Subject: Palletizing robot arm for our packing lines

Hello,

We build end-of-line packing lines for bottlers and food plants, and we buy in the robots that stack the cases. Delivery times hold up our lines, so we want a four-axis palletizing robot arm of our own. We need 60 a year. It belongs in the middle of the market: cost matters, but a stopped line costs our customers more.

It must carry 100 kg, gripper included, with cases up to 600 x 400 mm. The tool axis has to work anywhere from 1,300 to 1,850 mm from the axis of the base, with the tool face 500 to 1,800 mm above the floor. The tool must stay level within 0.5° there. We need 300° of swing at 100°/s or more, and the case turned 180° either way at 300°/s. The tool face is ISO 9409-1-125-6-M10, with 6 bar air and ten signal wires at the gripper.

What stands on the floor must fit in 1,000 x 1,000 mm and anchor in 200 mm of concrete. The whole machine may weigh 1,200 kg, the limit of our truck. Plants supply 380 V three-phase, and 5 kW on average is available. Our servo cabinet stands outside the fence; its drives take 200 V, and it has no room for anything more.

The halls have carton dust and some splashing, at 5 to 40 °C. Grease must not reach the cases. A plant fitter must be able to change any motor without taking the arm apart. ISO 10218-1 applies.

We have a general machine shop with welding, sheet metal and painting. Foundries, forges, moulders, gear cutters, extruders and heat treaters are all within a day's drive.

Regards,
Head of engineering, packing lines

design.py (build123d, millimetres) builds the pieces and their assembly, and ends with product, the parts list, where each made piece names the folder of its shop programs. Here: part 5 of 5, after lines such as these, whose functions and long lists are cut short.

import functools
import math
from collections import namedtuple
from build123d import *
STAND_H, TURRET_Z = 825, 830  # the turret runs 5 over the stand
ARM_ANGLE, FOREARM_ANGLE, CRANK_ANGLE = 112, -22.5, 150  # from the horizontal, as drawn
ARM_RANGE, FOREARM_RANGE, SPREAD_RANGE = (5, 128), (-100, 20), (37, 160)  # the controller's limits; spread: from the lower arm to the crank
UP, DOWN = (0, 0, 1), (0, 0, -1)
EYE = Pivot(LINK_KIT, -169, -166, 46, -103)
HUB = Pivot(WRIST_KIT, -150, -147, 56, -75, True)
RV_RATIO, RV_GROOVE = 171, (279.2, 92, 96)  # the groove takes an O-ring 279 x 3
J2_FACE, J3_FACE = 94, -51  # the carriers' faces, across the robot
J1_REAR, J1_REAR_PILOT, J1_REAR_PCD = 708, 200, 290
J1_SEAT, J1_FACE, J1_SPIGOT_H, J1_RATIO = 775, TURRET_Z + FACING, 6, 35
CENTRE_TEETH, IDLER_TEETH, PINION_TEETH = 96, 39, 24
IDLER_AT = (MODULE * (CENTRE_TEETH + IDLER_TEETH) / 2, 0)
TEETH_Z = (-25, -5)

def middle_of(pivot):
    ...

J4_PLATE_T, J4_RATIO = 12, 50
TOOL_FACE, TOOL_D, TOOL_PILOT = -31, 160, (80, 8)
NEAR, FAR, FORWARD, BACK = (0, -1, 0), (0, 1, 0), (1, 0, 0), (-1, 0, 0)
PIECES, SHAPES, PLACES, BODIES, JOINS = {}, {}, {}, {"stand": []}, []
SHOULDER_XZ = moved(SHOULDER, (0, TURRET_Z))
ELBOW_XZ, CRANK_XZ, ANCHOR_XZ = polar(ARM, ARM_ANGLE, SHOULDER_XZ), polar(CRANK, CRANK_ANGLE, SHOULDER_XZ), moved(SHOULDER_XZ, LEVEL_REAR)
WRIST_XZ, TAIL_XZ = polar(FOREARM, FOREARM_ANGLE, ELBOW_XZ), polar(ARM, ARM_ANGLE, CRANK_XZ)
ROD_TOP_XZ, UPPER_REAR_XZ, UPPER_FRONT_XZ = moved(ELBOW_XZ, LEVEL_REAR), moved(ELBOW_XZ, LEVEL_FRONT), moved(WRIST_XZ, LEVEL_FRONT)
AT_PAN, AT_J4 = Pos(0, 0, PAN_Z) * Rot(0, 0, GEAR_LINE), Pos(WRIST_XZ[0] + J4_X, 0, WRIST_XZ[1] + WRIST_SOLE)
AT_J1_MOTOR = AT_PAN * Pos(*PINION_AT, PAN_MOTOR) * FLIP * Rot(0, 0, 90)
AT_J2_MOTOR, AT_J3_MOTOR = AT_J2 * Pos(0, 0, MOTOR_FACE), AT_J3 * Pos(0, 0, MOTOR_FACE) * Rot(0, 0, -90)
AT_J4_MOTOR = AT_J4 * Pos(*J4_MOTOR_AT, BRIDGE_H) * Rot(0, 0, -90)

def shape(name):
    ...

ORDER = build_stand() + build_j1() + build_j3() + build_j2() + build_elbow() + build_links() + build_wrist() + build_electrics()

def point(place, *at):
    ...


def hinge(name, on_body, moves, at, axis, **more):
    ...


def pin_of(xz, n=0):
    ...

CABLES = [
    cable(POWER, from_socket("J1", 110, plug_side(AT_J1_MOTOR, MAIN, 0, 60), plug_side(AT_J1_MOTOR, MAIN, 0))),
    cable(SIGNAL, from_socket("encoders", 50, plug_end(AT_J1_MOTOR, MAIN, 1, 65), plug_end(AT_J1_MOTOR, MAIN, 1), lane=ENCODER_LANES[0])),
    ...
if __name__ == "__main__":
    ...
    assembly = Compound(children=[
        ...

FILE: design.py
        *[place * shape("Cap screw M6x16") for place in PLACES["Cap screw M6x16"]],  # Cap screw M6x16
        *[place * shape("Cap screw M5x25") for place in PLACES["Cap screw M5x25"]],  # Cap screw M5x25
        *[place * shape("Belt") for place in PLACES["Belt"]],  # Belt
        *[place * shape("Diamond pin 6") for place in PLACES["Diamond pin 6"]],  # Diamond pin 6
        *[place * shape("Swivel rotor") for place in PLACES["Swivel rotor"]],  # Swivel rotor
        *[place * shape("Swivel stator") for place in PLACES["Swivel stator"]],  # Swivel stator
        *[place * shape("Tool flange") for place in PLACES["Tool flange"]],  # Tool flange
        *[place * shape("Countersunk screw M6x25") for place in PLACES["Countersunk screw M6x25"]],  # Countersunk screw M6x25
        *[place * shape("Countersunk screw M4x8") for place in PLACES["Countersunk screw M4x8"]],  # Countersunk screw M4x8
        *[place * shape("Swivel stay") for place in PLACES["Swivel stay"]],  # Swivel stay
        *[place * shape("Cap screw M4x10") for place in PLACES["Cap screw M4x10"]],  # Cap screw M4x10
        *[place * shape("Cap screw M6x25") for place in PLACES["Cap screw M6x25"]],  # Cap screw M6x25
        *[place * shape("Wrist sleeve") for place in PLACES["Wrist sleeve"]],  # Wrist sleeve
        *[place * shape("Wrist pin") for place in PLACES["Wrist pin"]],  # Wrist pin
        *[place * shape("Upper link") for place in PLACES["Upper link"]],  # Upper link
        *[place * shape("Tray") for place in PLACES["Tray"]],  # Tray
        *[place * shape("Cap screw M5x16 bright") for place in PLACES["Cap screw M5x16 bright"]],  # Cap screw M5x16 bright
        *[place * shape("Transformer") for place in PLACES["Transformer"]],  # Transformer
        *[place * shape("Washer M8") for place in PLACES["Washer M8"]],  # Washer M8
        *[place * shape("Bolt M8x16") for place in PLACES["Bolt M8x16"]],  # Bolt M8x16
        *[place * shape("Connector box") for place in PLACES["Connector box"]],  # Connector box
        *[place * shape("Box frame") for place in PLACES["Box frame"]],  # Box frame
        *[place * shape("Box end") for place in PLACES["Box end"]],  # Box end
        *[place * shape("Standoff") for place in PLACES["Standoff"]],  # Standoff
        *[place * shape("Power gland") for place in PLACES["Power gland"]],  # Power gland
        *[place * shape("Panel nut M25") for place in PLACES["Panel nut M25"]],  # Panel nut M25
        *[place * shape("Encoder gland") for place in PLACES["Encoder gland"]],  # Encoder gland
        *[place * shape("Hose gland") for place in PLACES["Hose gland"]],  # Hose gland
        *[place * shape("Panel nut M40") for place in PLACES["Panel nut M40"]],  # Panel nut M40
        *[place * shape("Supply gland") for place in PLACES["Supply gland"]],  # Supply gland
        *[place * shape("Panel nut M20") for place in PLACES["Panel nut M20"]],  # Panel nut M20
        *[place * shape("Battery board") for place in PLACES["Battery board"]],  # Battery board
        *[place * shape("Cap screw M3x8") for place in PLACES["Cap screw M3x8"]],  # Cap screw M3x8
        *[place * shape("Gasket") for place in PLACES["Gasket"]],  # Gasket
        *[place * shape("Cap screw M5x8") for place in PLACES["Cap screw M5x8"]],  # Cap screw M5x8
        *[place * shape("Earth lug") for place in PLACES["Earth lug"]],  # Earth lug
        *[place * shape("Connector panel") for place in PLACES["Connector panel"]],  # Connector panel
        *[place * shape("J1 socket") for place in PLACES["J1 socket"]],  # J1 socket
        *[place * shape("Encoder socket") for place in PLACES["Encoder socket"]],  # Encoder socket
        *[place * shape("Panel nut M32") for place in PLACES["Panel nut M32"]],  # Panel nut M32
        *[place * shape("J2 socket") for place in PLACES["J2 socket"]],  # J2 socket
        *[place * shape("J4 socket") for place in PLACES["J4 socket"]],  # J4 socket
        *[place * shape("J3 socket") for place in PLACES["J3 socket"]],  # J3 socket
        *[place * shape("Supply inlet") for place in PLACES["Supply inlet"]],  # Supply inlet
        *[place * shape("Return socket") for place in PLACES["Return socket"]],  # Return socket
        *[place * shape("User socket") for place in PLACES["User socket"]],  # User socket
        *[place * shape("Panel nut M16") for place in PLACES["Panel nut M16"]],  # Panel nut M16
        *[place * shape("Air inlet") for place in PLACES["Air inlet"]],  # Air inlet
        *[place * shape("Panel nut M14") for place in PLACES["Panel nut M14"]],  # Panel nut M14
        *[place * shape("Battery holder") for place in PLACES["Battery holder"]],  # Battery holder
        *[place * shape("Panel nut M24") for place in PLACES["Panel nut M24"]],  # Panel nut M24
        *[place * shape("Cap screw M5x12") for place in PLACES["Cap screw M5x12"]],  # Cap screw M5x12
        *[place * shape("Nut M5") for place in PLACES["Nut M5"]],  # Nut M5
        *[place * shape("Battery") for place in PLACES["Battery"]],  # Battery
        *[place * shape("Battery cap") for place in PLACES["Battery cap"]],  # Battery cap
    ])

    product = {
        "name": "Four-axis palletizing robot",
        "yearly": 60,
        "pieces": PIECES,
        "bodies": BODIES,
        "joins": JOINS,
        "joints": [
            # J1, J2 and J3 meet a buffer within a degree past each limit; J4 may turn without end.
            hinge("J1", "stand", "turret", [0, 0, TURRET_Z], UP, range=[-165, 165]),
            hinge("J2", "turret", "lower arm", pin_of(SHOULDER_XZ, J2_FACE + 60), NEAR, range=[angle - ARM_ANGLE for angle in ARM_RANGE], after={"J3": 15}),
            hinge("J3", "turret", "crank", pin_of(SHOULDER_XZ, J3_FACE - 60), NEAR, range=[angle - FOREARM_ANGLE for angle in FOREARM_RANGE], after={"J2": 35 - ARM_ANGLE}),
            hinge("elbow", "lower arm", "forearm", pin_of(ELBOW_XZ), NEAR),
            hinge("crank pin", "crank", "rear link", pin_of(CRANK_XZ), NEAR),
            hinge("triangle", "lower arm", "triangle", pin_of(ELBOW_XZ, middle_of(HUB)), NEAR),
            hinge("anchor", "turret", "level rod", pin_of(ANCHOR_XZ, middle_of(EYE)), NEAR),
            hinge("wrist pivot", "forearm", "wrist", pin_of(WRIST_XZ), NEAR),
            hinge("upper link", "triangle", "upper link", pin_of(UPPER_REAR_XZ, middle_of(EYE)), NEAR),
            hinge("J4", "wrist", "flange", point(AT_J4, 0, 0, -6), UP, range=[-360, 360]),
            hinge("centre gear", "stand", "centre gear", [0, 0, J1_REAR], UP),
            hinge("idler", "stand", "idler", point(AT_PAN, *IDLER_AT, sum(TEETH_Z) / 2), UP),
            hinge("J1 rotor", "stand", "J1 rotor", point(AT_J1_MOTOR), UP),
            hinge("J2 rotor", "lower arm", "J2 rotor", point(AT_J2_MOTOR), NEAR),
            hinge("J3 rotor", "turret", "J3 rotor", point(AT_J3_MOTOR), NEAR),
            hinge("J4 input", "wrist", "J4 input", point(AT_J4, 0, 0, 5), UP),
            hinge("J4 rotor", "wrist", "J4 rotor", point(AT_J4_MOTOR), UP)],
        "loops": [{"between": bodies, "at": at, "axis": list(NEAR)} for bodies, at in (
            (["rear link", "forearm"], pin_of(TAIL_XZ)), (["level rod", "triangle"], pin_of(ROD_TOP_XZ, middle_of(EYE))), (["upper link", "wrist"], pin_of(UPPER_FRONT_XZ, middle_of(EYE))))],
        "couples": [
            {"follows": "centre gear", "drive": "J1", "ratio": -J1_RATIO, "between": ["J1 reducer input-1", "J1 reducer carrier-1"], "unit": True},
            {"follows": "idler", "drive": "centre gear", "ratio": -CENTRE_TEETH / IDLER_TEETH, "between": ["Idler-1", "Centre gear-1"]},
            {"follows": "J1 rotor", "drive": "idler", "ratio": -IDLER_TEETH / PINION_TEETH, "between": ["Pinion-1", "Idler-1"]},
            {"follows": "J2 rotor", "drive": "J2", "ratio": -RV_RATIO, "between": ["Shoulder reducer input-2", "Shoulder reducer carrier-2"], "unit": True},
            {"follows": "J3 rotor", "drive": "J3", "ratio": RV_RATIO, "between": ["Shoulder reducer input-1", "Shoulder reducer carrier-1"], "unit": True},
            {"follows": "J4 input", "drive": "J4", "ratio": -J4_RATIO, "between": ["Wave generator-1", "Wrist reducer output-1"], "unit": True},
            {"follows": "J4 rotor", "drive": "J4 input", "between": ["Motor pulley-1", "Reducer pulley-1"], "belt": "Belt-1"}],
        "drives": [
            {"joint": "J1", "by": ["Motor stator-1", "Motor rotor-1"], "rated": 1600, "peak": 4800, "speed": 120, "brake": True},
            {"joint": "J2", "by": ["Motor stator-3", "Motor rotor-3"], "rated": 3100, "peak": 7800, "speed": 100, "brake": True},
            {"joint": "J3", "by": ["Motor stator-2", "Motor rotor-2"], "rated": 3100, "peak": 7800, "speed": 100, "brake": True},
            {"joint": "J4", "by": ["Wrist motor stator-1", "Wrist motor rotor-1"], "rated": 96, "peak": 280, "speed": 346, "brake": True}],
        "tools": [{"on": "Tool flange-1", "at": point(AT_J4, 0, 0, TOOL_FACE), "payload_kg": 100}],
        # Supply: 380 V three-phase from the cabinet's isolator and fuses, 15 A, by the supply inlet and 4 x 2.5 mm2 to the transformer; two more cores take its thermal switch to the stop circuit.
        # Return: 200 V, 29 A, by 4 x 6 mm2 and the return socket to the four drives in the cabinet.
        # 24 V, 6 A from the cabinet for the brakes; 5 V, 1 A from the drives for the encoders; 3.6 V, 0.4 mA from the battery through the board keeps their turns.
        # J1, J2, J3: each has its own drive (25 A, 65 A peak), brake relay and thermistor input, by a socket of 75 A and a cable of 4 x 6 and 4 x 0.75 mm2.
        # J4: its drive (4 A, 14 A peak), brake relay and thermistor input, by its socket of 20 A and a cable of 4 x 0.75 and 4 x 0.25 mm2 in the hose.
        # Encoders: each to its drive, by the encoder socket and a shielded cable, J4's in the hose; the board feeds each through a diode and a resistor.
        # Tool: 12 poles, 50 V, 250 mA, and air at 6 bar, from the panel through the hose and the swivel to the socket and coupling in the flange.
        # Earth: from the supply inlet to the lug on box and stand, and on to the panel; transformer, turret, lower arm and wrist by the earth cores of their cables.
        # Stop: buttons and gate switch are on the cabinet; two channels drop the drives' contactors and the brakes' 24 V.
        # Linkage and belt are open: the robot works behind the cell's fence and gate.
        # The ties at the turret's holes and the edging of the arm's window aren't drawn
        "cables": CABLES,
        "order": ORDER,
        "show": [{"move": {"J2": -45, "J3": -18}, "seconds": 1.2}, {"move": {"J2": -22, "J3": 20}, "seconds": 0.9}, {"move": {"J1": 100, "J4": -190}, "seconds": 1.2},
                 {"move": {"J2": -80, "J3": -40}, "seconds": 1.2}, {"move": {"J2": -25, "J3": 10}, "seconds": 1}, {"move": {"J1": 0, "J2": 0, "J3": 0, "J4": 0}, "seconds": 1.2}],
        "stands": False,
        "mounted": [f"{name}-{k}" for name in ("Foot plate", "Anchor stud") for k in range(1, 5)],
        # The mass is an estimate: 680 kg of robot, 200 of stand and 80 of transformer.
        "spec": {"grams": 960000, "volts": 380, "watts": 5000, "mates": [["Tool flange-1", "PCD 125"]]},
    }
